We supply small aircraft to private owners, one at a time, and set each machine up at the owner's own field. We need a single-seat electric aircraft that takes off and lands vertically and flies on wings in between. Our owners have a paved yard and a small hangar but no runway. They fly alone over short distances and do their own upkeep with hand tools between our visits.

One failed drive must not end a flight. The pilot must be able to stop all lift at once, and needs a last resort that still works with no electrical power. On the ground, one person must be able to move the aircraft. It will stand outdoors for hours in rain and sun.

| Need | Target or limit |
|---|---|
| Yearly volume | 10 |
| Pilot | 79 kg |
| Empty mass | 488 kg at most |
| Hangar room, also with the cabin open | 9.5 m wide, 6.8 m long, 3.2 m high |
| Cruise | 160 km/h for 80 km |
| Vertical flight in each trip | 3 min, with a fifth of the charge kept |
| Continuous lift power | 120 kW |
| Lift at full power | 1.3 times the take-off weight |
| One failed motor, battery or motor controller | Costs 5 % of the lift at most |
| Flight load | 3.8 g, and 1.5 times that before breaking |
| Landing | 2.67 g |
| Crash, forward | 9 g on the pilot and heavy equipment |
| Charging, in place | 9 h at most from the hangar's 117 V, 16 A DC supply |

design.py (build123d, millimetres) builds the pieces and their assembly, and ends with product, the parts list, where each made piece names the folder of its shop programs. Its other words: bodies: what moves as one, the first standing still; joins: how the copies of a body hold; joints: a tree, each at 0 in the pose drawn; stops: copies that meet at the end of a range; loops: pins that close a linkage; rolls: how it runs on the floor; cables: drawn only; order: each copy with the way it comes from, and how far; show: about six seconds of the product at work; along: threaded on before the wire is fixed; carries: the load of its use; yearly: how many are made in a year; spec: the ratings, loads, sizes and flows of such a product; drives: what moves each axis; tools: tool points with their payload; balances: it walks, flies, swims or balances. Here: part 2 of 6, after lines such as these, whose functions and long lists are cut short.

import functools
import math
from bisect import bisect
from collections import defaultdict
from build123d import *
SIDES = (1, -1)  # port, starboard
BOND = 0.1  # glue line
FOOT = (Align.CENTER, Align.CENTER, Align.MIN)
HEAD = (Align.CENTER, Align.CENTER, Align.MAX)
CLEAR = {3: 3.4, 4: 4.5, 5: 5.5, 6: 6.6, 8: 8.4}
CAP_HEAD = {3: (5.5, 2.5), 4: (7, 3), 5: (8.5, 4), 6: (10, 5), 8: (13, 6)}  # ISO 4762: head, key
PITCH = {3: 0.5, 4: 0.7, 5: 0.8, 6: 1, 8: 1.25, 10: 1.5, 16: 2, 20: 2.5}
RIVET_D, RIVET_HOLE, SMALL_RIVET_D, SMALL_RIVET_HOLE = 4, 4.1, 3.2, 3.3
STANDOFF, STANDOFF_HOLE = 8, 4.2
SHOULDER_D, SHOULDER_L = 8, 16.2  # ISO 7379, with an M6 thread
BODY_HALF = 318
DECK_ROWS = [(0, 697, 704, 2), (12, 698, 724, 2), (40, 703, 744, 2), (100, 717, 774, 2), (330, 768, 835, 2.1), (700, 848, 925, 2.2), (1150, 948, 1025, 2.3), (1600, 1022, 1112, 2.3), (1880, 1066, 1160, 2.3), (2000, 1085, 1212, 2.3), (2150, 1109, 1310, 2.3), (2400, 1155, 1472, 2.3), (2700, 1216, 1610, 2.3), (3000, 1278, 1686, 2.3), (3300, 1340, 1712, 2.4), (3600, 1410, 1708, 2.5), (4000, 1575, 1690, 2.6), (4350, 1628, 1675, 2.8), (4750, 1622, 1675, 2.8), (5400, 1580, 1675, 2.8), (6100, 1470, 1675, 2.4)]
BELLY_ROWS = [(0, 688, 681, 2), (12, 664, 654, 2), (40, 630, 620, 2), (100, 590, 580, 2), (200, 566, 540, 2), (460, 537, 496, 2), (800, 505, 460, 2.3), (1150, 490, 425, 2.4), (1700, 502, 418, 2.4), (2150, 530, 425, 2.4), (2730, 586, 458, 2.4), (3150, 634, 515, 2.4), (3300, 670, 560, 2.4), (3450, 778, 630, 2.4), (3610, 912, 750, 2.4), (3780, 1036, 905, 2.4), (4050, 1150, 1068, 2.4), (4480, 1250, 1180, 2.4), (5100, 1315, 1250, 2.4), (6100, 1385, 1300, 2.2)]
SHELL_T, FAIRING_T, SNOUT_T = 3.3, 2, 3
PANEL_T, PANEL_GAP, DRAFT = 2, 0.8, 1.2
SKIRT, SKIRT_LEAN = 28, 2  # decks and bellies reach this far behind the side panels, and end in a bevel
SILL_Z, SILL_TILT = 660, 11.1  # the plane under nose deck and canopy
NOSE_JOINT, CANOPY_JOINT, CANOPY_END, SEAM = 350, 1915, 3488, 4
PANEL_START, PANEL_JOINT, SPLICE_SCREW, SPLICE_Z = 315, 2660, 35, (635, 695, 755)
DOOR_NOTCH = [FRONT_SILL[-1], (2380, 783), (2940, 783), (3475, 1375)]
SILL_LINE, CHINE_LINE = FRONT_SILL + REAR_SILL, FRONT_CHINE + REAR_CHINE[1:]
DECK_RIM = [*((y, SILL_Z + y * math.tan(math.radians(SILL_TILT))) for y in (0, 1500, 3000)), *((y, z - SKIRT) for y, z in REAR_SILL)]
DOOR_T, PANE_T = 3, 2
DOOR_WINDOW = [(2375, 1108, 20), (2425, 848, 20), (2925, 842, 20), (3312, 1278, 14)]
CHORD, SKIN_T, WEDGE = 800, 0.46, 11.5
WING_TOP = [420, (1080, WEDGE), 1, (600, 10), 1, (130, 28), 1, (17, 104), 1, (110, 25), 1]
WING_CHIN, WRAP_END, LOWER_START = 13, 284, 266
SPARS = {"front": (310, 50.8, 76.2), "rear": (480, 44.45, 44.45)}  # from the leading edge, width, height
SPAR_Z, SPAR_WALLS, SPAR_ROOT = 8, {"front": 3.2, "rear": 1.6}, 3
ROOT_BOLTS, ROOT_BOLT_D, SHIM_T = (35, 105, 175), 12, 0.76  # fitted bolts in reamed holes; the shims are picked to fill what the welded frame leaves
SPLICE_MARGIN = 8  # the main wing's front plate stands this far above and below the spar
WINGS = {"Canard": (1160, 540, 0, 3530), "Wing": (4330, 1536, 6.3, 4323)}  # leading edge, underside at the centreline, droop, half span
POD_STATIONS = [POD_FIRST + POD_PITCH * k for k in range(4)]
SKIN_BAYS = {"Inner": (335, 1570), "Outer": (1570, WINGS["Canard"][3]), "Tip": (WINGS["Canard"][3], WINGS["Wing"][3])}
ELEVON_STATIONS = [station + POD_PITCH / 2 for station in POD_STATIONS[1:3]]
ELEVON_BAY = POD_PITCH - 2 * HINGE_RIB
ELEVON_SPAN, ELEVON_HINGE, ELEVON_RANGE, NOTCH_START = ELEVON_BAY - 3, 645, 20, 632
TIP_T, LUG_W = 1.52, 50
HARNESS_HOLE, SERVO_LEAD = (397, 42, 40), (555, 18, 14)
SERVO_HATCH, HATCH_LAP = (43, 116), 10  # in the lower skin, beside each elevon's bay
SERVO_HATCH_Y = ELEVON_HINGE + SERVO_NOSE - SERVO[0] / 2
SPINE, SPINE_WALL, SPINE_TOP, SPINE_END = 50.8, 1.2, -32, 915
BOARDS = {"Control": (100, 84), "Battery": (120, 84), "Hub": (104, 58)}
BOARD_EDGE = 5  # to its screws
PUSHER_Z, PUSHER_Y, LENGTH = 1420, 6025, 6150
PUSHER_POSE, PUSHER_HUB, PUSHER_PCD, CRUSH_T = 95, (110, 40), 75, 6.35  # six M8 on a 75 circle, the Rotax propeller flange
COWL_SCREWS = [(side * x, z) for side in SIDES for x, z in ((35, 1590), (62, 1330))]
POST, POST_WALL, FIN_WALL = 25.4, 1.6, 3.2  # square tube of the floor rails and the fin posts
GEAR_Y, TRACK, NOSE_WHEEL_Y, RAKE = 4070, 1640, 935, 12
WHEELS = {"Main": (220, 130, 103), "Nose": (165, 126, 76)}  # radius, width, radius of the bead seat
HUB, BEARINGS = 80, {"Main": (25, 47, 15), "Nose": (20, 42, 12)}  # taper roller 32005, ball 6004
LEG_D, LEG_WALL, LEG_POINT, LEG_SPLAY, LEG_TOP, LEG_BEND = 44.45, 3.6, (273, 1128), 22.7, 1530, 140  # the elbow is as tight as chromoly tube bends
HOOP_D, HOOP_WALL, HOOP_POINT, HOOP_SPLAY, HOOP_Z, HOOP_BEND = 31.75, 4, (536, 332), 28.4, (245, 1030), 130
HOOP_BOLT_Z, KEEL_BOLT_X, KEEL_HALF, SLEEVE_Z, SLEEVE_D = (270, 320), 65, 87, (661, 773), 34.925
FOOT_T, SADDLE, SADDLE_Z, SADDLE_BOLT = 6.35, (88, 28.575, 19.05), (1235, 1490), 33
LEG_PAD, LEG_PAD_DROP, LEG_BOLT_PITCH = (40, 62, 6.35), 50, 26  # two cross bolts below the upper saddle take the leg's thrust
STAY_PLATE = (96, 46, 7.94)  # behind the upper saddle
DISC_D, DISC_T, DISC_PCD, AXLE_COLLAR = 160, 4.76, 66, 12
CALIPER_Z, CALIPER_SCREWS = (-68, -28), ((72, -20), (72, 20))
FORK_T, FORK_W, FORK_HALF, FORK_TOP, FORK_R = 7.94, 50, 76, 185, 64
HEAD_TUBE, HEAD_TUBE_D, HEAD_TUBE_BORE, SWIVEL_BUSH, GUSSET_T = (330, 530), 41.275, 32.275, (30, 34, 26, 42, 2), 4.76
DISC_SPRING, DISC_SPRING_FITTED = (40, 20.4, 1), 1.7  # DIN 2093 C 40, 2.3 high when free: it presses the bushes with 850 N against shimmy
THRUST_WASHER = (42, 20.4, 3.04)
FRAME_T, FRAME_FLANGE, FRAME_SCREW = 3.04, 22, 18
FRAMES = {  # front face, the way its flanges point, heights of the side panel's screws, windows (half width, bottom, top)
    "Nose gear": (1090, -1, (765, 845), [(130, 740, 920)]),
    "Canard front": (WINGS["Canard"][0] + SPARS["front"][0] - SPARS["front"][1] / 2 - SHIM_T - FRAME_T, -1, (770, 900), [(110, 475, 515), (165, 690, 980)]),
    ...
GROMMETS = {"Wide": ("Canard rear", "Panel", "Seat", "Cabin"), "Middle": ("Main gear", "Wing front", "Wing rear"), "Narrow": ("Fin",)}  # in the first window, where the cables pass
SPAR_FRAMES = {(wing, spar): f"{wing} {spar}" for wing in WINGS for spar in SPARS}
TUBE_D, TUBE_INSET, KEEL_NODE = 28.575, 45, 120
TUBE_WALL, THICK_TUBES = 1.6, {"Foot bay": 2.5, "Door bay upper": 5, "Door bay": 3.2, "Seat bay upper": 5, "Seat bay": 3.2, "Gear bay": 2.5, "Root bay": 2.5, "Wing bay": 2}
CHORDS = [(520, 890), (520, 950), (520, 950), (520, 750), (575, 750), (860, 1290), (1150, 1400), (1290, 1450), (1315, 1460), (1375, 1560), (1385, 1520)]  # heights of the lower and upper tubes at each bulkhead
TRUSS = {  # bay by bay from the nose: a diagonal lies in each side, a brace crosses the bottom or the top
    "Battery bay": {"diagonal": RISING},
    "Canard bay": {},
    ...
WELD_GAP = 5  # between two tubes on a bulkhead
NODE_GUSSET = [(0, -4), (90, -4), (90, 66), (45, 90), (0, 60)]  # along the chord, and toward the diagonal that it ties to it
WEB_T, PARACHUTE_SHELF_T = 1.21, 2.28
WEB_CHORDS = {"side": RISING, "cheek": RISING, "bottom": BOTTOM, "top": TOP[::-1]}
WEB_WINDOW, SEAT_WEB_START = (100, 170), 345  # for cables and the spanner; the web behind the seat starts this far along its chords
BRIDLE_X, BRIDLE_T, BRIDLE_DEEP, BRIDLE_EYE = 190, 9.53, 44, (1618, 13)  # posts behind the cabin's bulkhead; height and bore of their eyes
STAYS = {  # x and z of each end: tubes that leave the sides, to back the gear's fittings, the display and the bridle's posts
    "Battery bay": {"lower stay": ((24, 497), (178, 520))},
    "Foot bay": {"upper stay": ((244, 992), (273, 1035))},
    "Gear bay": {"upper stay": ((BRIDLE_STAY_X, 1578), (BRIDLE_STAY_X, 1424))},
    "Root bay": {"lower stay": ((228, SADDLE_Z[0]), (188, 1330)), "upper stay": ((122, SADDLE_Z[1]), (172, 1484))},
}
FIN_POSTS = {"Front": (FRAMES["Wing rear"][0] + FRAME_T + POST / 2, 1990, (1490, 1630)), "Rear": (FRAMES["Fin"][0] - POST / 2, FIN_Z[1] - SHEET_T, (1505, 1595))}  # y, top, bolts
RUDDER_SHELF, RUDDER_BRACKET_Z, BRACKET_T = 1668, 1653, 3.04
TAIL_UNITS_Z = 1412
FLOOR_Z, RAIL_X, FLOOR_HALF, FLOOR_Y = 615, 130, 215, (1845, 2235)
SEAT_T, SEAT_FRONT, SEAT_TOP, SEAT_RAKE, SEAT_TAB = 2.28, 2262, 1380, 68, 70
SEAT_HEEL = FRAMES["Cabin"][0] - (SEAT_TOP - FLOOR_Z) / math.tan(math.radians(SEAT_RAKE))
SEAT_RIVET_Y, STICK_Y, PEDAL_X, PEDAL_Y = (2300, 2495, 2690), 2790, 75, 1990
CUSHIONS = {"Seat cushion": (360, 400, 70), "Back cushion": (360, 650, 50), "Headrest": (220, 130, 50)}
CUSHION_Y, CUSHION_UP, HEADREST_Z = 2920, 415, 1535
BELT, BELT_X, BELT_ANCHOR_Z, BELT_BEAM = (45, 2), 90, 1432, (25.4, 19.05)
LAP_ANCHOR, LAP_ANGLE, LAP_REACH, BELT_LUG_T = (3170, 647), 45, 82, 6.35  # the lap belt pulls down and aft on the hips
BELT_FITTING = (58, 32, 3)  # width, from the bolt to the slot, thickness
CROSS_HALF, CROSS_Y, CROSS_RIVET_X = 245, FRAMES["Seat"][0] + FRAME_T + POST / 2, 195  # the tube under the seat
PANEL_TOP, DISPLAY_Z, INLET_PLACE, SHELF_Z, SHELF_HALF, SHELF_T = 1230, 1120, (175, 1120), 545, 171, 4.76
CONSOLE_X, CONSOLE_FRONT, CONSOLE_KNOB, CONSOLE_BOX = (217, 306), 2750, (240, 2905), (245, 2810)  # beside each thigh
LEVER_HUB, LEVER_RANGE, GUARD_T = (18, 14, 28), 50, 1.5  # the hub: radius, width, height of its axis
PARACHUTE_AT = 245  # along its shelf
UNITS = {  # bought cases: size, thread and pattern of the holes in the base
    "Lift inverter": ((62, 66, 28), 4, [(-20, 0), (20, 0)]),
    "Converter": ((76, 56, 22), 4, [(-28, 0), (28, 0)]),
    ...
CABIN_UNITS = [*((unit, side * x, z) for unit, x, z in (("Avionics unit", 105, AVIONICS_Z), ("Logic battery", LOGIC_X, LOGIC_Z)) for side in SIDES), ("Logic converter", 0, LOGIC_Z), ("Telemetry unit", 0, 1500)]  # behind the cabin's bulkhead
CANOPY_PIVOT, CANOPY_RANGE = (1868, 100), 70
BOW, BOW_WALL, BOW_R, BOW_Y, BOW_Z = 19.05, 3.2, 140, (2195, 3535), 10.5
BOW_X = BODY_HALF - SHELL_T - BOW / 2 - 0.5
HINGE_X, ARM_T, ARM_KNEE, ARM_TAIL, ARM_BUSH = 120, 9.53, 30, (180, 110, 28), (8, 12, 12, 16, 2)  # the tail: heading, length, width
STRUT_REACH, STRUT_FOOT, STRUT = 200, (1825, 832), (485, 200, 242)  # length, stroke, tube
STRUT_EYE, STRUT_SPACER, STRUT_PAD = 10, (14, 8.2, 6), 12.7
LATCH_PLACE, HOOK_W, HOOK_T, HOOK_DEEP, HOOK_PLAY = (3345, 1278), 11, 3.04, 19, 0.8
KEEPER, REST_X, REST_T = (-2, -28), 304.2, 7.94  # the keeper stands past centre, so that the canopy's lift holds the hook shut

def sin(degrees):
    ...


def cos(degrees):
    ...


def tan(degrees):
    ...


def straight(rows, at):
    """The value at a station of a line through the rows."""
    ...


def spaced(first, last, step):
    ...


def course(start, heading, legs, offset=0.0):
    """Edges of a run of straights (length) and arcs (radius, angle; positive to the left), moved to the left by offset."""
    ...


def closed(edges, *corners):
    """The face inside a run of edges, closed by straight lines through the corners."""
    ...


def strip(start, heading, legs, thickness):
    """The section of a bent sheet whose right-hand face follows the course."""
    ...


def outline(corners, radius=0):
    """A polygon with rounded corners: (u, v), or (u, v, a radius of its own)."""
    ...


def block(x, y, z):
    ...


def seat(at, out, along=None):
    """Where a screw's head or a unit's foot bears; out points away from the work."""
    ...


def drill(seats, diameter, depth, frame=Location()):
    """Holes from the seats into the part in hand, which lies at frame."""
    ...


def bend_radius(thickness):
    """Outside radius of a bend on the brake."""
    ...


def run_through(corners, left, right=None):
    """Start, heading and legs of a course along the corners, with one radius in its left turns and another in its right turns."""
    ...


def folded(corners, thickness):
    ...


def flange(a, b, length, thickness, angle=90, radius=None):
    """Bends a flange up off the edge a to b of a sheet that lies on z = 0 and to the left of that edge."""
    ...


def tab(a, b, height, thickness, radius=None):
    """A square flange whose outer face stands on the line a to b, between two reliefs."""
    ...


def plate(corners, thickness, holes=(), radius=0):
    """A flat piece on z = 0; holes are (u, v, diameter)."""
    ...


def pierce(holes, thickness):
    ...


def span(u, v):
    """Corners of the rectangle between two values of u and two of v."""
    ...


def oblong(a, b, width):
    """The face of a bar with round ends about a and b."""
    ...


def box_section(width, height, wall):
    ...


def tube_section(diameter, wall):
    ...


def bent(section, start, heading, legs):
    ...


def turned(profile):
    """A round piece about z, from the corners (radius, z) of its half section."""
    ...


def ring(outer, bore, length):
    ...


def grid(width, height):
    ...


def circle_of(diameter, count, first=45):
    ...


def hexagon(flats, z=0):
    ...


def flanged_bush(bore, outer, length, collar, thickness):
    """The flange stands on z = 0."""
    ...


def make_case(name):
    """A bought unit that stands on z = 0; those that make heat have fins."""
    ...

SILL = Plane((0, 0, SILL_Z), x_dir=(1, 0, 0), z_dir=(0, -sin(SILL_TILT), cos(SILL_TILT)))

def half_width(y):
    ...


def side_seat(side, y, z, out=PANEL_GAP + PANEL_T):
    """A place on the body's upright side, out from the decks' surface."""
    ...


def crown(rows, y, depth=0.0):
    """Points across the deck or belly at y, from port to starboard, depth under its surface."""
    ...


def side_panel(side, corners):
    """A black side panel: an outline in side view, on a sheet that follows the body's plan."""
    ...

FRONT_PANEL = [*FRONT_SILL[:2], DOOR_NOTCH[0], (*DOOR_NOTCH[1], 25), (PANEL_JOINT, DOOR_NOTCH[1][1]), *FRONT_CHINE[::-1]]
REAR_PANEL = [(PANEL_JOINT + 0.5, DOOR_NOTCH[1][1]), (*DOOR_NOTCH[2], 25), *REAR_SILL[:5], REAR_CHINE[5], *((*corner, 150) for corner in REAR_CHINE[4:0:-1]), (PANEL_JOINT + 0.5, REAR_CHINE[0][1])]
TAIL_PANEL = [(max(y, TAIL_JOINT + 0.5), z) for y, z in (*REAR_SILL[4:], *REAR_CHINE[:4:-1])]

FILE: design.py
SPLICE_HOLES = [(PANEL_JOINT + way * SPLICE_SCREW, z) for way in (-1, 1) for z in SPLICE_Z]


def make_port_front_panel():
    return side_panel(1, FRONT_PANEL)


def make_starboard_front_panel():
    return mirror(make_port_front_panel(), Plane.YZ)


def make_port_rear_panel():
    return side_panel(1, REAR_PANEL)


def make_starboard_rear_panel():
    return mirror(make_port_rear_panel(), Plane.YZ)


def make_port_tail_panel():
    return side_panel(1, TAIL_PANEL)


def make_starboard_tail_panel():
    return mirror(make_port_tail_panel(), Plane.YZ)


def make_panel_splice():
    return plate(span((PANEL_JOINT - SPLICE_SCREW - 12, PANEL_JOINT + SPLICE_SCREW + 12), (SPLICE_Z[0] - 12, SPLICE_Z[-1] + 12)), FRAME_T, [(y, z, 3) for y, z in SPLICE_HOLES], 6)


def make_door_frame():
    """Hangs from the canopy's skirt and fills the side panel's notch. Drawn in side view."""
    (y0, z0), (y1, z1), (y2, z2), (y3, z3) = DOOR_NOTCH
    with BuildPart() as frame:
        extrude(outline([(y0 + SEAM + 1, z0 + 4, 3), (y1 + SEAM, z1 + SEAM, 24), (y2 - SEAM, z2 + SEAM, 24), (y3 - 2 * SEAM, z3, 3)]), DOOR_T)
        extrude(outline(DOOR_WINDOW), DOOR_T, mode=Mode.SUBTRACT)
        pierce([(*LATCH_PLACE, 16.3)], DOOR_T)
    return frame.part


def make_door_pane():
    with BuildPart() as pane:
        extrude(Face(outline(DOOR_WINDOW).outer_wire().offset_2d(10)), PANE_T, dir=(0, 0, 1))
    return pane.part


# ---------------------------------------------------------------- frame


def across(y, thickness, side=1):
    """The place of a plate that is drawn from the front (u outward, v up) and has its front face at y."""
    return seat((0, y + thickness * (side > 0), 0), (0, -side, 0), (side, 0, 0))


def lengthwise(x, thickness, side):
    """The place of a plate that is drawn from the side (u aft, v up) and has its inner face at x."""
    return Plane.YZ.offset(side * x - thickness * (side < 0)).location


def frame_face(name, way):
    """y of a bulkhead's front (-1) or rear face."""
    return FRAMES[name][0] + FRAME_T * (way > 0)


def on_frame(name, way, x, z):
    return seat((x, frame_face(name, way), z), (0, way, 0), (-way, 0, 0))


def frame_place(name):
    return across(FRAMES[name][0], FRAME_T, -FRAMES[name][1])


def behind(places, thickness):
    """The same holes, seen from the far side of the work."""
    return [place * Pos(0, 0, -thickness) * Rot(180, 0, 0) for place in places]


def raised(places, height):
    return [place * Pos(0, 0, height) for place in places]


def around(place, points, height=0):
    return [place * Pos(u, v, height) for u, v in points]


def unit_holes(unit, place):
    return around(place, UNITS[unit][2])


def board_holes(board):
    return grid(*(size - 2 * BOARD_EDGE for size in BOARDS[board]))


def flange_seats(name):
    _, way, heights, _ = FRAMES[name]
    return [side_seat(side, frame_face(name, -way) + way * FRAME_SCREW, z) for side in SIDES for z in heights]


def node(name, way, z):
    """Where a port tube meets a bulkhead; beside the gear's legs the lower ones draw in."""
    return Vector(KEEL_NODE if name == "Main gear" and z < SADDLE_Z[0] else round(half_width(FRAMES[name][0])) - TUBE_INSET, frame_face(name, way), z)


def chord(bay, level, side=1):
    """Its ends. The chords run on in line through each bulkhead, so that its sheet is loaded mainly in its plane."""
    k = list(TRUSS).index(bay)
    ends = [node(name, way, heights[level == "upper"]) for name, way, heights in zip(list(FRAMES)[k:], SIDES, CHORDS[k:])]
    return [Vector(side * end.X, end.Y, end.Z) for end in ends]


def diagonal(first, second):
    """From beside one chord's front end to beside the other's rear end, in one plane with each."""

    def beside(chord_end, chord_far, far):
        along, aslant = (chord_far - chord_end).normalized(), (far - chord_end).normalized()
        way = (far - chord_far).normalized()
        return chord_end + way * (WELD_GAP + sum(TUBE_D / 2 / way.cross(axis).length for axis in (along, aslant)))

    end = second[1]
    for _ in range(6):
        start = beside(*first, end)
        end = beside(*second[::-1], start)
    return start, end


def bay_tubes(bay):
    tubes = {f"{level} tube": chord(bay, level) for level in ("lower", "upper")}
    tubes |= {kind: diagonal(*(chord(bay, *key) for key in keys)) for kind, keys in TRUSS[bay].items()}
    return tubes | {kind: [Vector(x, end.Y, z) for (x, z), end in zip(ends, chord(bay, "lower"))] for kind, ends in STAYS.get(bay, {}).items()}


TUBES = {f"{bay} {kind}": ends for bay in TRUSS for kind, ends in bay_tubes(bay).items()}
TUBES["Root bay upper stay"][0] += Vector(0, STAY_PLATE[2], 0)  # it stands on its plate
RAILS = {"Foot bay": (frame_face("Canard rear", 1), frame_face("Panel", -1)), "Door bay": (frame_face("Panel", 1), frame_face("Seat", -1))}
FLOOR_RIVETS = [(side * RAIL_X, y) for side in SIDES for y in spaced(FLOOR_Y[0] + 25, FLOOR_Y[1] - 25, 170)]
SEAT_RIVETS = [(side * RAIL_X, y) for side in SIDES for y in SEAT_RIVET_Y]
CROSS_SEATS = [Pos(side * CROSS_RIVET_X, 0, POST / 2) for side in SIDES]
PAN_RIVETS = SEAT_RIVETS + [(side * CROSS_RIVET_X, CROSS_Y) for side in SIDES]


def tube_cut(name):
    """Length and mitre."""
    way = TUBES[name][1] - TUBES[name][0]
    return way.length, way.get_angle(Vector(0, 1, 0))


def tube_wall(name):
    return next((wall for bay, wall in THICK_TUBES.items() if name.startswith(bay) and name.endswith(("tube", "diagonal"))), TUBE_WALL)


def tube_sides(name):
    return SIDES[:1] if name.endswith("brace") else SIDES


def tube_place(name, side):
    start, end = (Vector(side * p.X, p.Y, p.Z) for p in TUBES[name])
    way = (end - start).normalized()
    return seat(start, way, way * way.Y - Vector(0, 1, 0) if way.Y < 1 else None)


def make_frame_tube(name):
    length, mitre = tube_cut(name)
    with BuildPart() as tube:
        extrude(Pos(0, 0, -TUBE_D) * tube_section(TUBE_D, tube_wall(name)), length + 2 * TUBE_D)
        for z, keep in ((0, Keep.TOP), (length, Keep.BOTTOM)):
            split(bisect_by=Plane((0, 0, z), z_dir=(-sin(mitre), 0, cos(mitre))), keep=keep)
    return tube.part


def gusset_place(bay, kind, end, side):
    """Across the outside of a diagonal's front (0) or rear end and the chord beside it, just clear of the bulkhead; and the way out."""
    points = (*chord(bay, *TRUSS[bay][kind][end])[:: SIDES[end]], TUBES[f"{bay} {kind}"][end])
    near, far, foot = (Vector(side * p.X, p.Y, p.Z) for p in points)
    along = (far - near).normalized()
    plane = Plane(near, x_dir=along, z_dir=along.cross(foot - near))
    middle = Vector(0, near.Y, sum(chord(bay, level)[end].Z for level in ("lower", "upper")) / 2)
    level = TUBE_D / 2 if plane.to_local_coords(middle).Z < 0 else -TUBE_D / 2 - FRAME_T
    start = max((near.Y - plane.from_local_coords((u, v, level)).Y) / along.Y for u, v in NODE_GUSSET) + WELD_GAP
    return plane.location * Pos(start, 0, level), plane.z_dir * level


def make_node_gusset():
    return plate(NODE_GUSSET, FRAME_T)


def web_thickness(bay, face):
    return PARACHUTE_SHELF_T if (bay, face) == ("Gear bay", "top") else WEB_T


def web_sides(face):
    return SIDES if face in ("side", "cheek") else SIDES[:1]


def web_chords(bay, face):
    return [chord(bay, *key) for key in WEB_CHORDS[face]]


def web_plane(bay, face, side=1):
    """A web's middle plane: u runs aft, from the lower chord's front end on a side, else from the centreline."""
    (a, b), (c, d) = ([Vector(side * p.X, p.Y, p.Z) for p in ends] for ends in web_chords(bay, face))
    origin, along = (a, Vector(b.X - a.X, b.Y - a.Y, 0)) if len(web_sides(face)) > 1 else ((a + c) / 2, b + d - a - c)
    return Plane(origin, x_dir=along, z_dir=along.cross(c - a))


PARACHUTE = web_plane("Gear bay", "top").location * Pos(PARACHUTE_AT, 0, PARACHUTE_SHELF_T / 2) * Rot(0, 0, -90)
SHELF_LEAD = web_plane("Gear bay", "top").location * Pos(40, 0, PARACHUTE_SHELF_T / 2)


def make_web(bay, face):
    plane, thickness, corners = web_plane(bay, face), web_thickness(bay, face), []
    trim = thickness / 2 * abs(plane.z_dir.Y / plane.x_dir.Y)
    for ends, way in zip(web_chords(bay, face), SIDES):
        a, b = map(plane.to_local_coords, ends)
        stations = (SEAT_WEB_START if (bay, face) == ("Seat bay", "bottom") else trim, b.X - trim)
        corners += [(u, straight([(a.X, a.Y), (b.X, b.Y)], u) + way * TUBE_D / 2 * (b - a).length / b.X) for u in stations[::way]]
    if face == "cheek":  # stands on the upper chord, up to the wing's spars
        top = (wing_frame("Wing", 1) * Pos(plane.origin.X, 0, SPAR_Z - SPLICE_MARGIN)).position.Z - WELD_GAP - plane.origin.Z
        corners = [*((u, v + TUBE_D * (b - a).length / b.X) for u, v in corners[:1:-1]), *((u, top) for u in stations[::-1])]
    with BuildPart() as web:
        extrude(outline(corners), thickness / 2, both=True)
        if bay in ("Canard bay", "Wing bay") and face in ("top", "bottom"):
            extrude(Pos(b.X / 2, 0) * outline(grid(*WEB_WINDOW), 40), thickness, both=True, mode=Mode.SUBTRACT)
        if (bay, face) == ("Canard bay", "side"):  # the canard's spars and harness pass here
            at = lambda y, z: ((WINGS["Canard"][0] + y - plane.origin.Y) / plane.x_dir.Y, WINGS["Canard"][1] + z - plane.origin.Z)
            for y, width, height in SPARS.values():
                extrude(Pos(*at(y, SPAR_Z + height / 2)) * outline(grid(width + 10, height + 6), 3), thickness, both=True, mode=Mode.SUBTRACT)
            drill([Pos(*at(*HARNESS_HOLE[:2]), thickness / 2)], HARNESS_HOLE[2], thickness)
        if (bay, face) == ("Gear bay", "top"):  # the parachute's shelf, notched for the main legs
            drill(unit_holes("Parachute", PARACHUTE), CLEAR[6], thickness, plane.location)
            drill([SHELF_LEAD], SERVO_LEAD[2], thickness, plane.location)
            for side in SIDES:
                extrude(Pos(b.X, side * leg_x(ends[1].Z - WELD_GAP)) * outline(grid(4 * SADDLE[1], 2 * SADDLE[1]), 24), thickness, both=True, mode=Mode.SUBTRACT)
    return web.part


def make_bridle_post():
    """Stands on edge behind the cabin's bulkhead, from the parachute's shelf up. Drawn from the side."""
    wall, (eye, bore) = frame_face("Cabin", 1), BRIDLE_EYE
    shelf = [(p.Y, p.Z + PARACHUTE_SHELF_T / 2 / web_plane("Gear bay", "top").z_dir.Z) for p in chord("Gear bay", "upper")]
    feet, top = [(y, straight(shelf, y)) for y in (wall, wall + BRIDLE_DEEP)], eye + BRIDLE_DEEP / 2
    return plate([*feet, (wall + BRIDLE_DEEP, top, 20), (wall, top, 20)], BRIDLE_T, [(wall + BRIDLE_DEEP / 2, eye, bore)])


def rail_holes(bay):
    """Seats on a floor rail that runs along y from 0, and their diameter and depth."""
    holes = FLOOR_RIVETS if bay == "Foot bay" else SEAT_RIVETS
    return [Pos(0, y - RAILS[bay][0], POST / 2) for x, y in holes if x > 0], RIVET_HOLE, POST_WALL + 1


def make_rail(bay):
    with BuildPart() as rail:
        extrude(Plane.ZX * box_section(POST, POST, POST_WALL), RAILS[bay][1] - RAILS[bay][0])
        drill(*rail_holes(bay))
    return rail.part


def make_cross_tube():
    with BuildPart() as tube:
        extrude(Plane.YZ * box_section(POST, POST, POST_WALL), CROSS_HALF, both=True)
        drill(CROSS_SEATS, RIVET_HOLE, POST_WALL + 1)
    return tube.part


def root_seats(wing, spar):
    """The root bolts' heads bear on the bulkhead."""
    y, width, height = SPARS[spar]
    way = FRAMES[SPAR_FRAMES[wing, spar]][1]
    return [wing_frame(wing, side) * seat((side * x, y + way * (width / 2 + SHIM_T + FRAME_T), SPAR_Z + height / 2), (0, way, 0)) for side in SIDES for x in ROOT_BOLTS]


def post_seats(post):
    frame, way = ("Wing rear", -1) if post == "Front" else ("Fin", 1)
    return [on_frame(frame, way, 0, z) for z in FIN_POSTS[post][2]]


DISPLAY, INLET = on_frame("Panel", 1, 0, DISPLAY_Z), on_frame("Panel", 1, *INLET_PLACE)
PUSHER_INVERTER, TAIL_BOARD = on_frame("Fin", -1, 0, TAIL_UNITS_Z), on_frame("Fin", 1, 0, TAIL_UNITS_Z) * Pos(0, 0, -FRAME_T)
BELT_ANCHORS = [on_frame("Cabin", -1, side * BELT_X, BELT_ANCHOR_Z) for side in SIDES]
BRACKET_SEATS = [on_frame("Fin", 1, side * 26, RUDDER_BRACKET_Z) for side in SIDES]
PUSHER_SEATS = [on_frame("Tail", -1, u, PUSHER_Z + v) for u, v in circle_of(PUSHER_PCD, 6, 0)]
COWL_SEATS = [on_frame("Tail", -1, x, z) for x, z in COWL_SCREWS]


def frame_holes(name):
    """What is bolted to a bulkhead: seats and the diameter of their holes."""
    holes = [(raised(flange_seats(name), -PANEL_T - 0.5), 3), *((root_seats(*key), ROOT_BOLT_D) for key, frame in SPAR_FRAMES.items() if frame == name)]
    return holes + {
        "Panel": [(unit_holes("Display", DISPLAY), CLEAR[4]), (unit_holes("Charge socket", INLET), CLEAR[4]), ([INLET], 10), ([DISPLAY], 40)],
        "Cabin": [(BELT_ANCHORS, CLEAR[8]), *((unit_holes(unit, on_frame(name, 1, x, z)), CLEAR[UNITS[unit][1]]) for unit, x, z in CABIN_UNITS)],
        "Main gear": [([on_frame(name, 1, place.position.X, place.position.Z) for side in SIDES for place in saddle_seats(side) + leg_seats(side)], CLEAR[8])],
        "Wing rear": [(post_seats("Front"), CLEAR[6])],
        "Fin": [(post_seats("Rear"), CLEAR[6]), (BRACKET_SEATS, 3), (unit_holes("Pusher inverter", PUSHER_INVERTER), CLEAR[4]), ([TAIL_BOARD * Pos(u, v, FRAME_T) for u, v in board_holes("Control")], STANDOFF_HOLE)],
        "Tail": [(PUSHER_SEATS, CLEAR[8]), (COWL_SEATS, CLEAR[4])],
    }.get(name, [])


def tube_vents(y):
    """x and z of the holes that vent the tubes on a bulkhead; tubes that stand back to back share one."""
    vents = []
    for at in (Vector(side * p.X, p.Z) for name, ends in TUBES.items() for p in ends for side in tube_sides(name) if abs(p.Y - y) < 2 * FRAME_T):
        vents += [at] * all((at - other).length > 10 for other in vents)
    return vents


def make_bulkhead(name):
    """Its outline clears deck and belly; its flanges lie on the side panels, between their skirts."""
    y, way, _, windows = FRAMES[name]
    back, middle = frame_face(name, -way), frame_face(name, -way) + way * FRAME_SCREW
    slope = way * (half_width(middle + 0.5) - half_width(middle - 0.5))
    angle = round(90 - math.degrees(math.atan(slope)), 1)
    root = half_width(middle) - slope * FRAME_SCREW + PANEL_GAP - 0.03 - bend_radius(FRAME_T) * tan(angle / 2)
    reach = (back, back + way * 30)
    low, high = round(max(straight(CHINE_LINE, v) for v in reach)) + SKIRT + 6, round(min(straight(SILL_LINE, v) for v in reach)) - SKIRT - 6
    if y < CANOPY_JOINT:
        high = round(straight(DECK_RIM, min(reach))) - 6
    bottom, top = ([(round(p.X), round(p.Z), 20) for p in crown(rows, y + FRAME_T / 2, SHELL_T + 4)[:5:2]] for rows in (BELLY_ROWS, DECK_ROWS))
    if name == "Panel":
        high, top = high - 30, [(250, high - 15, 20), (200, PANEL_TOP, 40)]
    if name == "Seat":
        high = DOOR_NOTCH[1][1] - 18
        top = [(root - 8, high + 8, 4), (FLOOR_HALF + 25, high + 8, 10), (FLOOR_HALF + 8, FLOOR_Z, 4)]
    half = [*bottom[::-1], (root, low, 0), (root, high, 0), *top]
    with BuildPart() as bulkhead:
        extrude(outline([*half, *((-u, v, r) for u, v, r in half[::-1])]), FRAME_T)
        flange((root, low), (root, high), FRAME_FLANGE, FRAME_T, angle)
        flange((-root, high), (-root, low), FRAME_FLANGE, FRAME_T, angle)
        for half_span, *heights in windows:
            extrude(outline(span((-half_span, half_span), heights), min(40, 0.4 * (heights[1] - heights[0]))), FRAME_T, mode=Mode.SUBTRACT)
        pierce([(-way * p.X, p.Y, 6.5) for p in tube_vents(y)], FRAME_T)
        pierce({(side * RAIL_X, FLOOR_Z - POST / 2, 6.5) for ends in RAILS.values() for v in ends for side in SIDES if abs(v - y) < 2 * FRAME_T}, FRAME_T)
        for seats, diameter in frame_holes(name):
            drill(seats, diameter, FRAME_T, frame_place(name))
    return bulkhead.part


def make_grommet(size):
    half, low, high = FRAMES[GROMMETS[size][0]][3][0]
    edge = lambda grow: outline(grid(2 * (half + grow), high - low + 2 * grow), 0.4 * (high - low) + grow)
    with BuildPart() as grommet:
        extrude(edge(1.2), FRAME_T / 2 + 1.5, both=True)
        extrude(edge(2) - edge(0), FRAME_T / 2, both=True, mode=Mode.SUBTRACT)
        extrude(edge(-2.5), FRAME_T + 1, both=True, mode=Mode.SUBTRACT)
    return grommet.part


SHELF_Y = (frame_face("Nose gear", 1), frame_face("Canard front", -1))
SHELF = Pos(0, sum(SHELF_Y) / 2, SHELF_Z)


def make_battery_shelf():
    """Its flanges stand up beside the battery, clear of the stays below."""
    corners = grid(2 * (SHELF_HALF - bend_radius(SHELF_T)), SHELF_Y[1] - SHELF_Y[0])
    with BuildPart() as shelf:
        add(plate(corners, SHELF_T, [(0, 0, 160), *((u, v, CLEAR[6]) for u, v in UNITS["Centre battery"][2])]))
        flange(corners[1], corners[2], FRAME_FLANGE, SHELF_T)
        flange(corners[3], corners[0], FRAME_FLANGE, SHELF_T)
    return shelf.part


# ---------------------------------------------------------------- cockpit

SEAT = seat((0, SEAT_HEEL, FLOOR_Z), (0, -sin(SEAT_RAKE), cos(SEAT_RAKE)), (1, 0, 0))  # v runs up the back
PAN_Z = FLOOR_Z + SEAT_T
STICK, BRAKES = Pos(0, STICK_Y, PAN_Z), [Pos(side * PEDAL_X, PEDAL_Y, PAN_Z) for side in SIDES]
STICK_BALL = UNITS["Stick base"][0][2] - 12
BELT_LUG_X = BODY_HALF - TUBE_INSET - TUBE_D / 2 - BELT_LUG_T
LAP_ANCHORS = [seat((side * BELT_LUG_X, *LAP_ANCHOR), (-side, 0, 0), (0, -cos(LAP_ANGLE), sin(LAP_ANGLE))) for side in SIDES]
SHOULDER_ANCHORS = [seat(place.position, (0, -1, 0), (0, 0, -1)) for place in raised(BELT_ANCHORS, SEAT_T)]
CONSOLE_Z = chord("Door bay", "upper")[1].Z + TUBE_D / 2 + FRAME_T
(STOP, HANDLE), (LEVER, SWITCHES) = ([Pos(side * x, y, CONSOLE_Z) for side in SIDES] for x, y in (CONSOLE_KNOB, CONSOLE_BOX))


def make_floor():
    holes = [*((x, y, RIVET_HOLE) for x, y in FLOOR_RIVETS), *((side * PEDAL_X + u, PEDAL_Y + v, CLEAR[6]) for side in SIDES for u, v in UNITS["Brake cylinder"][2])]
    holes += [(side * PEDAL_X, PEDAL_Y - 100, 30) for side in SIDES]
    return plate(span((-FLOOR_HALF + 20, FLOOR_HALF - 20), FLOOR_Y), SEAT_T, holes, 10)


def make_seat_shell():
    radius = bend_radius(SEAT_T)
    half, foot, head = FLOOR_HALF - radius, radius * tan(SEAT_RAKE / 2), radius * tan((90 - SEAT_RAKE) / 2)
    top = (SEAT_TOP - FLOOR_Z) / sin(SEAT_RAKE) - head
    with BuildPart() as shell:
        extrude(outline(span((-half, half), (foot, top))), SEAT_T)
        flange((-half, foot), (half, foot), SEAT_HEEL - SEAT_FRONT - foot, SEAT_T, SEAT_RAKE)
        flange((half, top), (-half, top), SEAT_TAB, SEAT_T, 90 - SEAT_RAKE)
        tab((FLOOR_HALF, 110), (FLOOR_HALF, top - 70), 40, SEAT_T)
        tab((-FLOOR_HALF, top - 70), (-FLOOR_HALF, 110), 40, SEAT_T)
        drill([Pos(x, y, PAN_Z) for x, y in PAN_RIVETS], RIVET_HOLE, 3, SEAT)
        drill(SHOULDER_ANCHORS, CLEAR[8], 3, SEAT)
        drill(unit_holes("Stick base", STICK), CLEAR[4], 3, SEAT)
        drill([STICK], 30, 3, SEAT)
    return shell.part


def make_cushion(name):
    with BuildPart() as cushion:
        extrude(outline(grid(*CUSHIONS[name][:2]), 40), CUSHIONS[name][2])
        fillet(cushion.edges().group_by(Axis.Z)[-1], 18)
        if name == "Seat cushion":  # notched round the stick
            extrude(Pos(0, STICK_Y - CUSHION_Y - 50) * outline(grid(100, 200), 10), CUSHIONS[name][2], mode=Mode.SUBTRACT)
    return cushion.part

def make_harness():
    """Four-point harness, buckled and lying on the cushions. Each end is sewn round its fitting's bar, and drawn lying on it"""
    (width, thickness), (_, tall, deep), (_, slot, steel) = BELT, CUSHIONS["Back cushion"], BELT_FITTING
    lap = Plane((0, *LAP_ANCHOR), x_dir=(1, 0, 0), z_dir=(0, -sin(LAP_ANGLE), -cos(LAP_ANGLE)))
    wall, buckle = FRAMES["Cabin"][0] - SEAT_T - steel, lap.from_local_coords((0, LAP_REACH, 0))
    back = Plane(SEAT * Pos(0, CUSHION_UP + tall / 2, SEAT_T + deep + 0.2))
    waist = back.intersect(Axis(buckle, lap.z_dir))
    strap = [*((p.Y, p.Z) for p in (buckle, waist, back.origin)), (wall, BELT_ANCHOR_Z - slot - 14), (wall, BELT_ANCHOR_Z - slot + 2)]
    half = [(BELT_LUG_X - steel - thickness, v) for v in (LAP_REACH, slot - 2)]
    with BuildPart() as harness:
        extrude(lap * folded([*((-x, v) for x, v in half[::-1]), *half], thickness), width / 2, both=True)
        for side in SIDES:
            extrude(Plane.YZ.offset(side * BELT_X) * folded(strap, thickness), width / 2, both=True)
        with Locations(seat(buckle - lap.z_dir * 12, lap.y_dir)):
            Cylinder(34, 18, align=FOOT)
    return harness.part


def make_belt_fitting():
    width, slot, thickness = BELT_FITTING
    half = [(-13, 11), (slot - 12, width / 2), (slot + 10, width / 2)]
    with BuildPart() as fitting:
        add(plate([*half, *((u, -v) for u, v in half[::-1])], thickness, [(0, 0, CLEAR[8])], 6))
        extrude(oblong((slot, -BELT[0] / 2), (slot, BELT[0] / 2), 5), thickness, mode=Mode.SUBTRACT)
    return fitting.part


def make_belt_lug():
    """Lies on the inside of the seat bay's lower chord. Drawn from the side."""
    line, (y, z) = [(p.Y, p.Z) for p in chord("Seat bay", "lower")], LAP_ANCHOR
    corners = [(y + u, straight(line, y + u) + v) for u, v in ((-70, 8), (-62, -10), (-6, -62), (26, -62), (36, -10), (28, 8))]
    return plate(corners, BELT_LUG_T, [(y, z, CLEAR[8])], 6)


def make_belt_beam():
    """Backs the shoulder straps' bolts, between the bridle's posts."""
    with BuildPart() as beam:
        Box(2 * BRIDLE_X, *BELT_BEAM)
        drill(BEAM_SEATS, CLEAR[8], BELT_BEAM[0])
    return beam.part


BEAM_SEATS = [seat((side * BELT_X, BELT_BEAM[0] / 2, 0), (0, 1, 0)) for side in SIDES]


def make_console():
    holes = [(*CONSOLE_KNOB, 22.3), *((CONSOLE_BOX[0] + u, CONSOLE_BOX[1] + v, CLEAR[4]) for u, v in UNITS["Switch box"][2])]
    return plate(span(CONSOLE_X, (CONSOLE_FRONT, FRAMES["Seat"][0])), FRAME_T, holes, 8)


LEVER_AXIS = seat((0, 0, LEVER_HUB[2]), (1, 0, 0), (0, 1, 0))


def make_lever_base():
    radius, width, _ = LEVER_HUB
    with BuildPart() as base:
        add(make_case("Lever base"))
        with Locations(LEVER_AXIS):
            Cylinder(radius + 0.1, width + 0.2, mode=Mode.SUBTRACT)
    return base.part


def make_power_lever():
    """Drawn at idle, leaning aft."""
    radius, width, _ = LEVER_HUB
    with BuildPart() as lever:
        with Locations(LEVER_AXIS):
            Cylinder(radius, width)
        with Locations(Pos(LEVER_AXIS.position) * Rot(-LEVER_RANGE / 2, 0, 0)):
            add(turned([(0, 0), (4, 0), (4, 60), (14, 64, 4), (14, 88, 8), (0, 90)]))
    return lever.part


def make_parachute_handle():
    with BuildPart() as handle:
        add(turned([(0, -30), (5, -30), (5, -13), (11, -13), (11, 0), (15, 0), (15, 6), (6, 6), (6, 40), (0, 40)]))
        with Locations(seat((0, 0, 42), (0, 1, 0))):
            Cylinder(9, 76)
    return handle.part


def make_stop_guard():
    return turned([(11.15, 0), (26, 0), (33, 14), (33, 46), (31, 46), (31, 14), (25, GUARD_T), (11.15, GUARD_T)])


def make_stick_base():
    with BuildPart() as base:
        add(make_case("Stick base"))
        with Locations((0, 0, STICK_BALL)):
            Sphere(25.1, mode=Mode.SUBTRACT)
    return base.part


def make_stick():
    with BuildPart() as stick:
        with Locations((0, 0, STICK_BALL)):
            Sphere(25)
            add(turned([(0, 20), (8, 20), (8, 55), (26, 58, 1), (26, 63, 1), (15, 72, 10), (19, 125, 100), (16, 160, 30), (24, 185, 10), (0, 198)]))
        with Locations(seat((0, 12, STICK_BALL + 186), (1, 0, 0))):
            Cylinder(12, 8)  # the thumb wheel
    return stick.part


def make_brake_cylinder():
    with BuildPart() as cylinder:
        add(make_case("Brake cylinder"))
        drill([seat((0, 60, 35), (0, 1, 0))], 14.1, 90)
    return cylinder.part


def make_brake_pedal():
    with BuildPart() as pedal:
        with Locations(seat((0, 0, 35), (0, 1, 0))):
            Cylinder(7, 95, align=FOOT)
        extrude(Plane.XZ.offset(-100) * outline(span((-55, 55), (15, 110)), 15), 8)
    return pedal.part


def make_stop_button_body():
    return turned([(0, -47), (10, -47), (10, -13), (11, -13), (11, 0), (14.75, 0), (14.75, 11), (8.05, 11), (8.05, -5), (0, -5)])


def make_stop_button_head():
    return turned([(0, 0), (8, 0), (8, 20), (20, 20), (20, 36, 6), (0, 39)])


def make_stop_button_nut():
    return ring(29, 22, 6)


# ---------------------------------------------------------------- canopy frame, hinges and latches

PIVOT = SILL.from_local_coords((0, *CANOPY_PIVOT))
ARM_DROP, ARM_REACH = BOW_Z - CANOPY_PIVOT[1], BOW_Y[0] - CANOPY_PIVOT[0]
ARM_X = HINGE_X + STRUT_PAD - ARM_T
ARM = Pos(PIVOT.Y, PIVOT.Z) * Rot(0, 0, SILL_TILT)  # in side view
STOP_SCREW = (ARM * Rot(0, 0, ARM_TAIL[0] + CANOPY_RANGE) * Pos(ARM_TAIL[1] - 2, (ARM_TAIL[2] + CAP_HEAD[6][0]) / 2)).position
STRUT_HEAD = (ARM * Pos(STRUT_REACH, ARM_DROP)).position
BOW_COURSE = run_through([(-BOW_X, BOW_Y[1] - BOW_Y[0]), (-BOW_X, 0), (BOW_X, 0), (BOW_X, BOW_Y[1] - BOW_Y[0])], BOW_R)
DOOR_X = BODY_HALF + BOND
KEEPER_PLACE = [a + b for a, b in zip(LATCH_PLACE, KEEPER)]


def make_canopy_bow():
    with BuildPart() as bow:
        bent(box_section(BOW, BOW, BOW_WALL), *BOW_COURSE)
    return bow.part


def make_hinge_arm():
    """A gooseneck that swings under the nose deck's edge; its tail meets the stop screw."""
    heading, length, width = ARM_TAIL
    with BuildPart() as arm:
        extrude(outline([(ARM_KNEE - 20, ARM_DROP - 20, 19), (ARM_REACH + BOW / 2, ARM_DROP - 20, 4), (ARM_REACH + BOW / 2, ARM_DROP + 20, 4), (ARM_KNEE - 20, ARM_DROP + 20, 0)]), ARM_T)
        extrude(oblong((0, 0), (ARM_KNEE, ARM_DROP), width), ARM_T)
        extrude(oblong((0, 0), (length * cos(heading), length * sin(heading)), width), ARM_T)
        extrude(Pos(ARM_REACH, ARM_DROP) * outline(grid(BOW + 0.2, BOW + 0.2), 1), ARM_T, mode=Mode.SUBTRACT)
        extrude(Pos(ARM_REACH + BOW / 2, ARM_DROP) * outline(grid(BOW, BOW + 0.2)), ARM_T, mode=Mode.SUBTRACT)
        pierce([(0, 0, ARM_BUSH[1]), (STRUT_REACH, ARM_DROP, 6)], ARM_T)
    return arm.part


def make_hinge_lug():
    """Carries the pivot and the gas spring's foot, and runs down the bulkhead to the canard's spar."""
    wall, y, z, (v, w) = frame_face("Canard rear", 1), PIVOT.Y, PIVOT.Z, STRUT_FOOT
    corners = [(wall, FLOOR_Z + 10), (wall + 18, FLOOR_Z + 10, 10), (v + 18, w - 22, 14), (v + 18, w + 20, 40), (y + 18, z + 12, 12), (y - 15, z + 12, 30), (wall, z - 35)]
    with BuildPart() as lug:
        add(plate(corners, ARM_T, [(y, z, 6), (STOP_SCREW.X, STOP_SCREW.Y, 6), (v, w, 10)]))
        extrude(outline([(wall + 20, FLOOR_Z + 45), (v - 20, w - 15), (y - 14, z - 14), (wall + 20, z - 54)], 14), ARM_T, mode=Mode.SUBTRACT)
    return lug.part


def make_strut_pad():
    return plate(grid(28, 28), STRUT_PAD, [(0, 0, 6)], 8)


def make_hinge_bush():
    return flanged_bush(*ARM_BUSH)


def strut_end(profile):
    """An eye at the origin, its pin along x, and what follows it along z."""
    with BuildPart() as end:
        extrude(Plane.YZ * oblong((0, 0), (0, 14), 16), STRUT_EYE / 2, both=True)
        add(turned(profile))
        drill([seat((STRUT_EYE / 2, 0, 0), (1, 0, 0))], SHOULDER_D + 0.1, STRUT_EYE)
    return end.part


def make_strut_spacer():
    return ring(*STRUT_SPACER)


def make_gas_spring_tube():
    return strut_end([(0, 20), (9, 20, 3), (9, 20 + STRUT[2]), (4.05, 20 + STRUT[2]), (4.05, 28), (0, 28)])


def make_gas_spring_rod():
    return strut_end([(0, 19), (4, 19), (4, STRUT[0] - STRUT[1] - 28), (0, STRUT[0] - STRUT[1] - 28)])


def make_canopy_rest():
    """The bow lies on its top edge, and its nose carries the keeper."""
    wall, (y, z) = FRAMES["Cabin"][0], KEEPER_PLACE
    top = [(v, SILL_Z + v * tan(SILL_TILT) + (BOW_Z - BOW / 2) / cos(SILL_TILT)) for v in (wall, wall - 50)]
    return plate([(y - 11, z + 11, 9), (y - 11, z - 11, 9), (wall, z + 10), top[0], (*top[1], 8), (y + 24, z + 11, 20)], REST_T, [(y, z, 8)])


def make_latch_body():
    return turned([(5.05, -16), (8, -16), (8, 0), (12, 0), (10, 3), (5.05, 3)])


def make_latch_knob():
    with BuildPart() as knob:
        add(turned([(0, -HOOK_DEEP), (6.5, -HOOK_DEEP), (6.5, -16.1), (5, -16.1), (5, 3.1), (9, 3.1), (9, 6), (0, 6)]))
        extrude(Pos(0, 0, 5) * oblong((-16, 0), (16, 0), 7), 9)
        Box(8, 8, HOOK_DEEP + HOOK_T - 0.2, align=HEAD)
        drill([seat((0, 0, -HOOK_DEEP - HOOK_T), (0, 0, -1))], 5, 14)
    return knob.part


def make_latch_nut():
    with BuildPart() as nut:
        extrude(hexagon(24), 8)
        Hole(8)
    return nut.part


def make_latch_hook():
    """Swings aft under the keeper's head and draws the canopy down; its tail is the pilot's handle."""
    throat, lip = (v - CAP_HEAD[8][0] / 2 - HOOK_PLAY for v in KEEPER)
    back, heel = throat - HOOK_W, lip - HOOK_W
    corners = [(9, 9, 6), (back, 9, 10), (back, heel, 30), (-9, -80, 4), (5, -80, 4), (-2, heel, 5), (11, heel + 3, 2), (11, lip - 2, 2), (3, lip, 10), (throat, lip, 6), (throat, -9, 4), (9, -9, 6)]
    with BuildPart() as hook:
        extrude(outline(corners), HOOK_T)
        extrude(outline(grid(8.1, 8.1)), HOOK_T, mode=Mode.SUBTRACT)
    return hook.part


# ---------------------------------------------------------------- landing gear

AXLE_Z = WHEELS["Main"][0]
LEG_END = TRACK / 2 - HUB / 2 - AXLE_COLLAR
FOOT_Y = GEAR_Y + LEG_D / 2
NOSE_GEAR = seat((0, NOSE_WHEEL_Y, WHEELS["Nose"][0]), (0, sin(RAKE), cos(RAKE)), (1, 0, 0))


def leg_x(z):
    return LEG_POINT[0] + (LEG_POINT[1] - z) * tan(LEG_SPLAY)


def hoop_x(z):
    return HOOP_POINT[0] + (HOOP_POINT[1] - z) * tan(HOOP_SPLAY)


LEG_COURSE = run_through([(leg_x(LEG_TOP), LEG_TOP), (leg_x(AXLE_Z), AXLE_Z), (LEG_END, AXLE_Z)], LEG_BEND)
HOOP_COURSE = run_through([(side * hoop_x(z), z) for side in SIDES for z in HOOP_Z[::side]], HOOP_BEND)
HOOP_BOLTS = [(side * x, z) for side in SIDES for x, z in (*((hoop_x(z), z) for z in HOOP_BOLT_Z), (KEEL_BOLT_X, HOOP_Z[1]))]


def saddle_places(side):
    """On the leg's axis: z up the leg, y forward."""
    return [seat((side * leg_x(z), GEAR_Y, z), (-side * sin(LEG_SPLAY), 0, cos(LEG_SPLAY)), (-cos(LEG_SPLAY), 0, -side * sin(LEG_SPLAY))) for z in SADDLE_Z]


SADDLE_SEATS = [seat((end * SADDLE_BOLT, SADDLE[1], 0), (0, 1, 0)) for end in SIDES]


def saddle_seats(side):
    return [place * bolt for place in saddle_places(side) for bolt in SADDLE_SEATS]


def make_saddle():
    """A clamp block; one of its two bolts draws the slit shut."""
    with BuildPart() as saddle:
        extrude(outline(grid(SADDLE[0], 2 * SADDLE[1]), 2), SADDLE[2] / 2, both=True)
        Hole(LEG_D / 2 + 0.05)
        add(block((0, SADDLE[0]), (-1.5, 1.5), (-SADDLE[2], SADDLE[2])), mode=Mode.SUBTRACT)
        drill(SADDLE_SEATS, CLEAR[8], 2 * SADDLE[1])
    return saddle.part


def behind_leg(side, drop, aft):
    """A place that looks aft, so far down the leg from the upper saddle and aft of its axis; v runs along the leg."""
    z = SADDLE_Z[1] - drop * cos(LEG_SPLAY)
    return seat((side * leg_x(z), GEAR_Y + aft, z), (0, 1, 0), (cos(LEG_SPLAY), 0, side * sin(LEG_SPLAY)))


LEG_BOLTS = [(0, way * LEG_BOLT_PITCH / 2) for way in SIDES]


def leg_seats(side):
    """Where the cross bolts enter the leg."""
    return around(behind_leg(side, LEG_PAD_DROP, LEG_D / 2), LEG_BOLTS)


def make_leg_pad():
    """Fills the room between leg and bulkhead, and bears the cross bolts."""
    return plate(grid(*LEG_PAD[:2]), LEG_PAD[2], [(u, v, CLEAR[8]) for u, v in LEG_BOLTS], 6)


def make_stay_plate():
    """Leads the pull of the upper saddle's bolts into the stay."""
    return plate(grid(*STAY_PLATE[:2]), STAY_PLATE[2], [(end * SADDLE_BOLT, 0, CLEAR[8]) for end in SIDES], 8)


def make_main_leg():
    with BuildPart() as leg:
        bent(tube_section(LEG_D, LEG_WALL), *LEG_COURSE)
        drill(leg_seats(1), CLEAR[8], LEG_D + 1, across(GEAR_Y, 0))
    return leg.part


HOOP_SEATS = [Pos(x, z, HOOP_D / 2) for x, z in HOOP_BOLTS]


def make_gear_hoop():
    with BuildPart() as hoop:
        bent(tube_section(HOOP_D, HOOP_WALL), *HOOP_COURSE)
        drill(HOOP_SEATS, CLEAR[8], HOOP_D + 1)
    return hoop.part


SLEEVE = (SLEEVE_D, HOOP_D + 0.175, round((SLEEVE_Z[1] - SLEEVE_Z[0]) / cos(HOOP_SPLAY)))


def make_hoop_sleeve():
    return ring(*SLEEVE)


def make_foot_plate():
    low, high = HOOP_BOLT_Z[0] - 22, HOOP_BOLT_Z[1] + 22
    return plate([(hoop_x(low) - 22, low), (leg_x(low) + 8, low), (leg_x(high) + 8, high), (hoop_x(high) - 22, high)], FOOT_T, [(hoop_x(z), z, CLEAR[8]) for z in HOOP_BOLT_Z], 8)


def make_keel_plate():
    half = [(KEEL_HALF, -20), (KEEL_HALF, 80), (KEEL_HALF - 35, 92), (KEEL_HALF - 35, 150)]  # its head passes between the braces
    return plate([(side * u, HOOP_Z[1] + v) for side in SIDES for u, v in half[::side]], FOOT_T, [(side * KEEL_BOLT_X, HOOP_Z[1], CLEAR[8]) for side in SIDES], 12)


def make_caliper_plate():
    return plate([(-32, -32), (88, -36), (88, 36), (-32, 32)], FOOT_T, [(0, 0, LEG_D + 0.3), *((u, v, CLEAR[8]) for u, v in CALIPER_SCREWS)], 16)


def threaded_end(d, root, length):
    """Corners of a threaded end that rises from z = root: relief, thread and chamfer."""
    core = d / 2 - 0.75 * PITCH[d]
    return [(core, root), (core, root + 4), (d / 2, root + 4), (d / 2, root + length - PITCH[d]), (d / 2 - PITCH[d], root + length), (0, root + length)]


def journal(d, first, last):
    return [(d / 2, first), (d / 2, last - 0.5), (d / 2 - 0.5, last)]


SPIGOT_D, SPIGOT, COLLAR_Z = LEG_D - 2 * LEG_WALL - 0.2, 21, -HUB / 2 - AXLE_COLLAR
STUB_D = BEARINGS["Main"][0] - 0.02
FORK_OUT, CROWN = FORK_HALF + FORK_T, FORK_TOP + FORK_T
SHAFTS = {  # half sections
    "Stub axle": [(0, COLLAR_Z - SPIGOT), (SPIGOT_D / 2 - 1, COLLAR_Z - SPIGOT), (SPIGOT_D / 2, COLLAR_Z - SPIGOT + 1), (SPIGOT_D / 2, COLLAR_Z), *journal(LEG_D, COLLAR_Z, COLLAR_Z + 6), *journal(31, COLLAR_Z + 6, -HUB / 2), (STUB_D / 2 + 0.5, -HUB / 2), *journal(STUB_D, 0.5 - HUB / 2, HUB / 2 - 1), *threaded_end(16, HUB / 2 - 1, 27)],
    "Nose axle": [(0, -FORK_OUT - 14), (12.7, -FORK_OUT - 14), (12.7, -FORK_OUT), *journal(19.98, -FORK_OUT, FORK_OUT - 3), *threaded_end(16, FORK_OUT - 3, 29)],
    "Nose leg": [(0, FORK_TOP), (7.5, FORK_TOP), (8, FORK_TOP + 0.5), (8, CROWN), *journal(LEG_D, CROWN, HEAD_TUBE[0] - 2), *journal(29.97, HEAD_TUBE[0] - 2, HEAD_TUBE[1]), *threaded_end(20, HEAD_TUBE[1], 36)],
}
SPACERS = {  # diameter, bore, length
    "Main hub spacer": (31.75, 25.35, HUB - 2 * BEARINGS["Main"][2]),
    "Hub spacer": (25.4, 20.2, HUB - 2 * BEARINGS["Nose"][2]),
    "Fork spacer": (25.4, 20.2, FORK_HALF - HUB / 2),
}


def make_shaft(name):
    return turned(SHAFTS[name])


def make_spacer(name):
    return ring(*SPACERS[name])


def make_inner_ring():
    return ring(27, *BEARINGS["Nose"][::2])


def make_outer_ring():
    radius, width = BEARINGS["Nose"][1] / 2, BEARINGS["Nose"][2]
    return turned([(13.55, 0.3), (17.5, 0.3), (17.5, 0), (radius, 0), (radius, width), (17.5, width), (17.5, width - 0.3), (13.55, width - 0.3)])


def make_bearing_cup():
    radius = BEARINGS["Main"][1] / 2
    return turned([(18.7, 0), (radius, 0), (radius, 11.5), (22, 11.5)])


def make_bearing_cone():
    """Inner ring, rollers, cage and the lip seal that runs on the cup's face as one"""
    bore, _, width = BEARINGS["Main"]
    return turned([(bore / 2, 0), (15, 0), (15, 1), (18.94, 1), (21.95, 11.55), (23, 11.55), (23, 14), (18.5, 14), (18.5, width), (bore / 2 + 0.6, width), (bore / 2, width - 0.6)])


def make_thrust_washer():
    return ring(*THRUST_WASHER)


def make_disc_spring():
    (outer, bore, thickness), height = DISC_SPRING, DISC_SPRING_FITTED
    return turned([(bore / 2, height), (bore / 2, height - thickness), (outer / 2 - 1, 0), (outer / 2, 0), (outer / 2, thickness), (bore / 2 + 1, height)])


def make_rim(wheel):
    _, width, bead = WHEELS[wheel]
    half, hub, bore, step = width / 3, HUB / 2, BEARINGS[wheel][1] / 2 - 0.02, HUB / 2 - BEARINGS[wheel][2]
    outer = [(bore - 3, step), (bore, step), (bore, hub), (30, hub), (30, 4, 3), (bead - 4, 4, 3), (bead - 4, half + 4), (bead + 12, half + 4), (bead + 12, half), (bead, half)]
    inner = [(r, -z, *more) for r, z, *more in (*outer[:3], (42, hub), (42, step), (30, step), *outer[4:])]
    with BuildPart() as rim:
        add(turned(outer + inner[::-1]))
        drill([Pos(u, v, 4) for u, v in circle_of(bead + 26, 6)], (bead - 34) / 2, 9)
        if wheel == "Main":
            drill([seat((u, v, -hub), (0, 0, -1)) for u, v in circle_of(DISC_PCD, 4)], 6, hub - step)
    return rim.part


def make_tyre(wheel):
    radius, width, bead = WHEELS[wheel]
    grooves = [corner for z in (26, 9) for corner in ((radius - (z - 5) / 6, z + 2), (radius - 9, z + 2), (radius - 9, z - 2), (radius - (z - 9) / 6, z - 2))]
    half = [(bead, width / 3), (bead + 14, width / 3), (bead + 38, width / 2, 35), (radius - 12, width / 2, 36), *grooves]
    return turned([*half, *((r, -z, *more) for r, z, *more in half[::-1])])


def make_brake_disc():
    with BuildPart() as disc:
        add(ring(DISC_D, 46, DISC_T))
        pierce([(u, v, CLEAR[6]) for u, v in circle_of(DISC_PCD, 4)], DISC_T)
    return disc.part


def make_caliper():
    with BuildPart() as caliper:
        extrude(Pos(0, 0, CALIPER_Z[0]) * outline(span((52, 92), (-33, 33)), 12), CALIPER_Z[1] - CALIPER_Z[0])
        with Locations((0, 0, -HUB / 2 - DISC_T / 2)):
            Cylinder(DISC_D / 2 + 2, DISC_T + 0.6, mode=Mode.SUBTRACT)
        drill([seat((u, v, CALIPER_Z[0]), (0, 0, -1)) for u, v in CALIPER_SCREWS], 8, 16)
    return caliper.part


def make_fork():
    with BuildPart() as fork:
        extrude(Plane.XZ * strip(*run_through([(FORK_OUT, -FORK_W), (FORK_OUT, CROWN), (-FORK_OUT, CROWN), (-FORK_OUT, -FORK_W)], FORK_R + FORK_T), FORK_T), FORK_W / 2, both=True)
        extrude(Plane.YZ * oblong((0, 0), (0, CROWN + 10), FORK_W), 2 * FORK_HALF, both=True, mode=Mode.INTERSECT)
        drill([seat((FORK_OUT, 0, 0), (1, 0, 0))], BEARINGS["Nose"][0] + 0.2, 2 * FORK_OUT)
        drill([Pos(0, 0, CROWN)], 16.3, FORK_T)
    return fork.part


def make_head_tube():
    """Bored at each end for a bush."""
    length, bore, deep = HEAD_TUBE[1] - HEAD_TUBE[0], SWIVEL_BUSH[1] / 2, SWIVEL_BUSH[2]
    end = [(HEAD_TUBE_BORE / 2, deep), (bore, deep), (bore, 0.5), (bore + 0.5, 0), (HEAD_TUBE_D / 2, 0)]
    return turned([*end, *((r, length - z) for r, z in end[::-1])])


def make_swivel_bush():
    return flanged_bush(*SWIVEL_BUSH)


def make_gusset():
    low, high = ((NOSE_GEAR * Pos(0, -4, z)).position for z in (HEAD_TUBE[0] + 40, HEAD_TUBE[1] - 40))
    wall = FRAMES["Nose gear"][0]
    return plate([(low.Y, low.Z, 2), (wall, low.Z - 45), (wall, high.Z + 60), (high.Y, high.Z, 2)], GUSSET_T)


# ---------------------------------------------------------------- wings
# A half wing's frame: x along the span, y aft from the leading edge, z up from the flat underside.

WING_START = ((CHORD, SKIN_T + BOND), 180 - WEDGE)


def wing_frame(wing, side):
    y, z, droop, _ = WINGS[wing]
    return Pos(0, y, z) * Rot(0, side * droop, 0)


@functools.cache
def wing_legs():
    """The whole wrap: its last arc lands on the flat underside."""
    end = course(*WING_START, WING_TOP)[-1] @ 1
    radius = end.Y / (1 - cos(WING_CHIN))
    return [*WING_TOP, (radius, WING_CHIN), WRAP_END - end.X - radius * sin(WING_CHIN)]


def wing_section(depth):
    edges = course(*WING_START, wing_legs(), depth)
    return closed(edges, (WRAP_END + 2, depth), (WRAP_END + 2, BOND), (CHORD - 10, BOND), (CHORD - 10, -5), (CHORD, -5))


def bay_stations(bay, stations):
    first, last = SKIN_BAYS[bay]
    return [station - (first + last) / 2 for station in stations if first < station < last]


def elevon_notches(bay):
    for x in bay_stations(bay, ELEVON_STATIONS):
        with Locations((x, NOTCH_START, 0)):
            Box(ELEVON_BAY, 300, 200, align=(Align.CENTER, Align.MIN, Align.CENTER), mode=Mode.SUBTRACT)


def wrap_skin(bay):
    """Top and leading edge, rolled from one sheet."""
    first, last = SKIN_BAYS[bay]
    with BuildPart() as skin:
        extrude(Plane.YZ * strip(*WING_START, wing_legs(), SKIN_T), (last - first) / 2, both=True)
        elevon_notches(bay)
    return skin.part


def lower_skin(bay):
    first, last = SKIN_BAYS[bay]
    with BuildPart() as skin:
        with BuildSketch():
            with Locations((0, LOWER_START)):
                Rectangle(last - first, CHORD - LOWER_START, align=(Align.CENTER, Align.MIN))
            for x in bay_stations(bay, POD_STATIONS):
                with Locations(*((x, y) for y, _, _ in SPARS.values())):
                    RectangleRounded(SPINE + 10, LUG_W + 4, 2, mode=Mode.SUBTRACT)  # the pod's lugs
                for y, _, diameter in (HARNESS_HOLE, SERVO_LEAD):
                    with Locations((x, y)):
                        Circle(diameter / 2, mode=Mode.SUBTRACT)
            for x in bay_stations(bay, ELEVON_STATIONS):
                with Locations((x - (ELEVON_BAY + SERVO_HATCH[0]) / 2, SERVO_HATCH_Y)):
                    Rectangle(*SERVO_HATCH, mode=Mode.SUBTRACT)
        extrude(amount=SKIN_T / 2, both=True)
        elevon_notches(bay)
    return skin.part
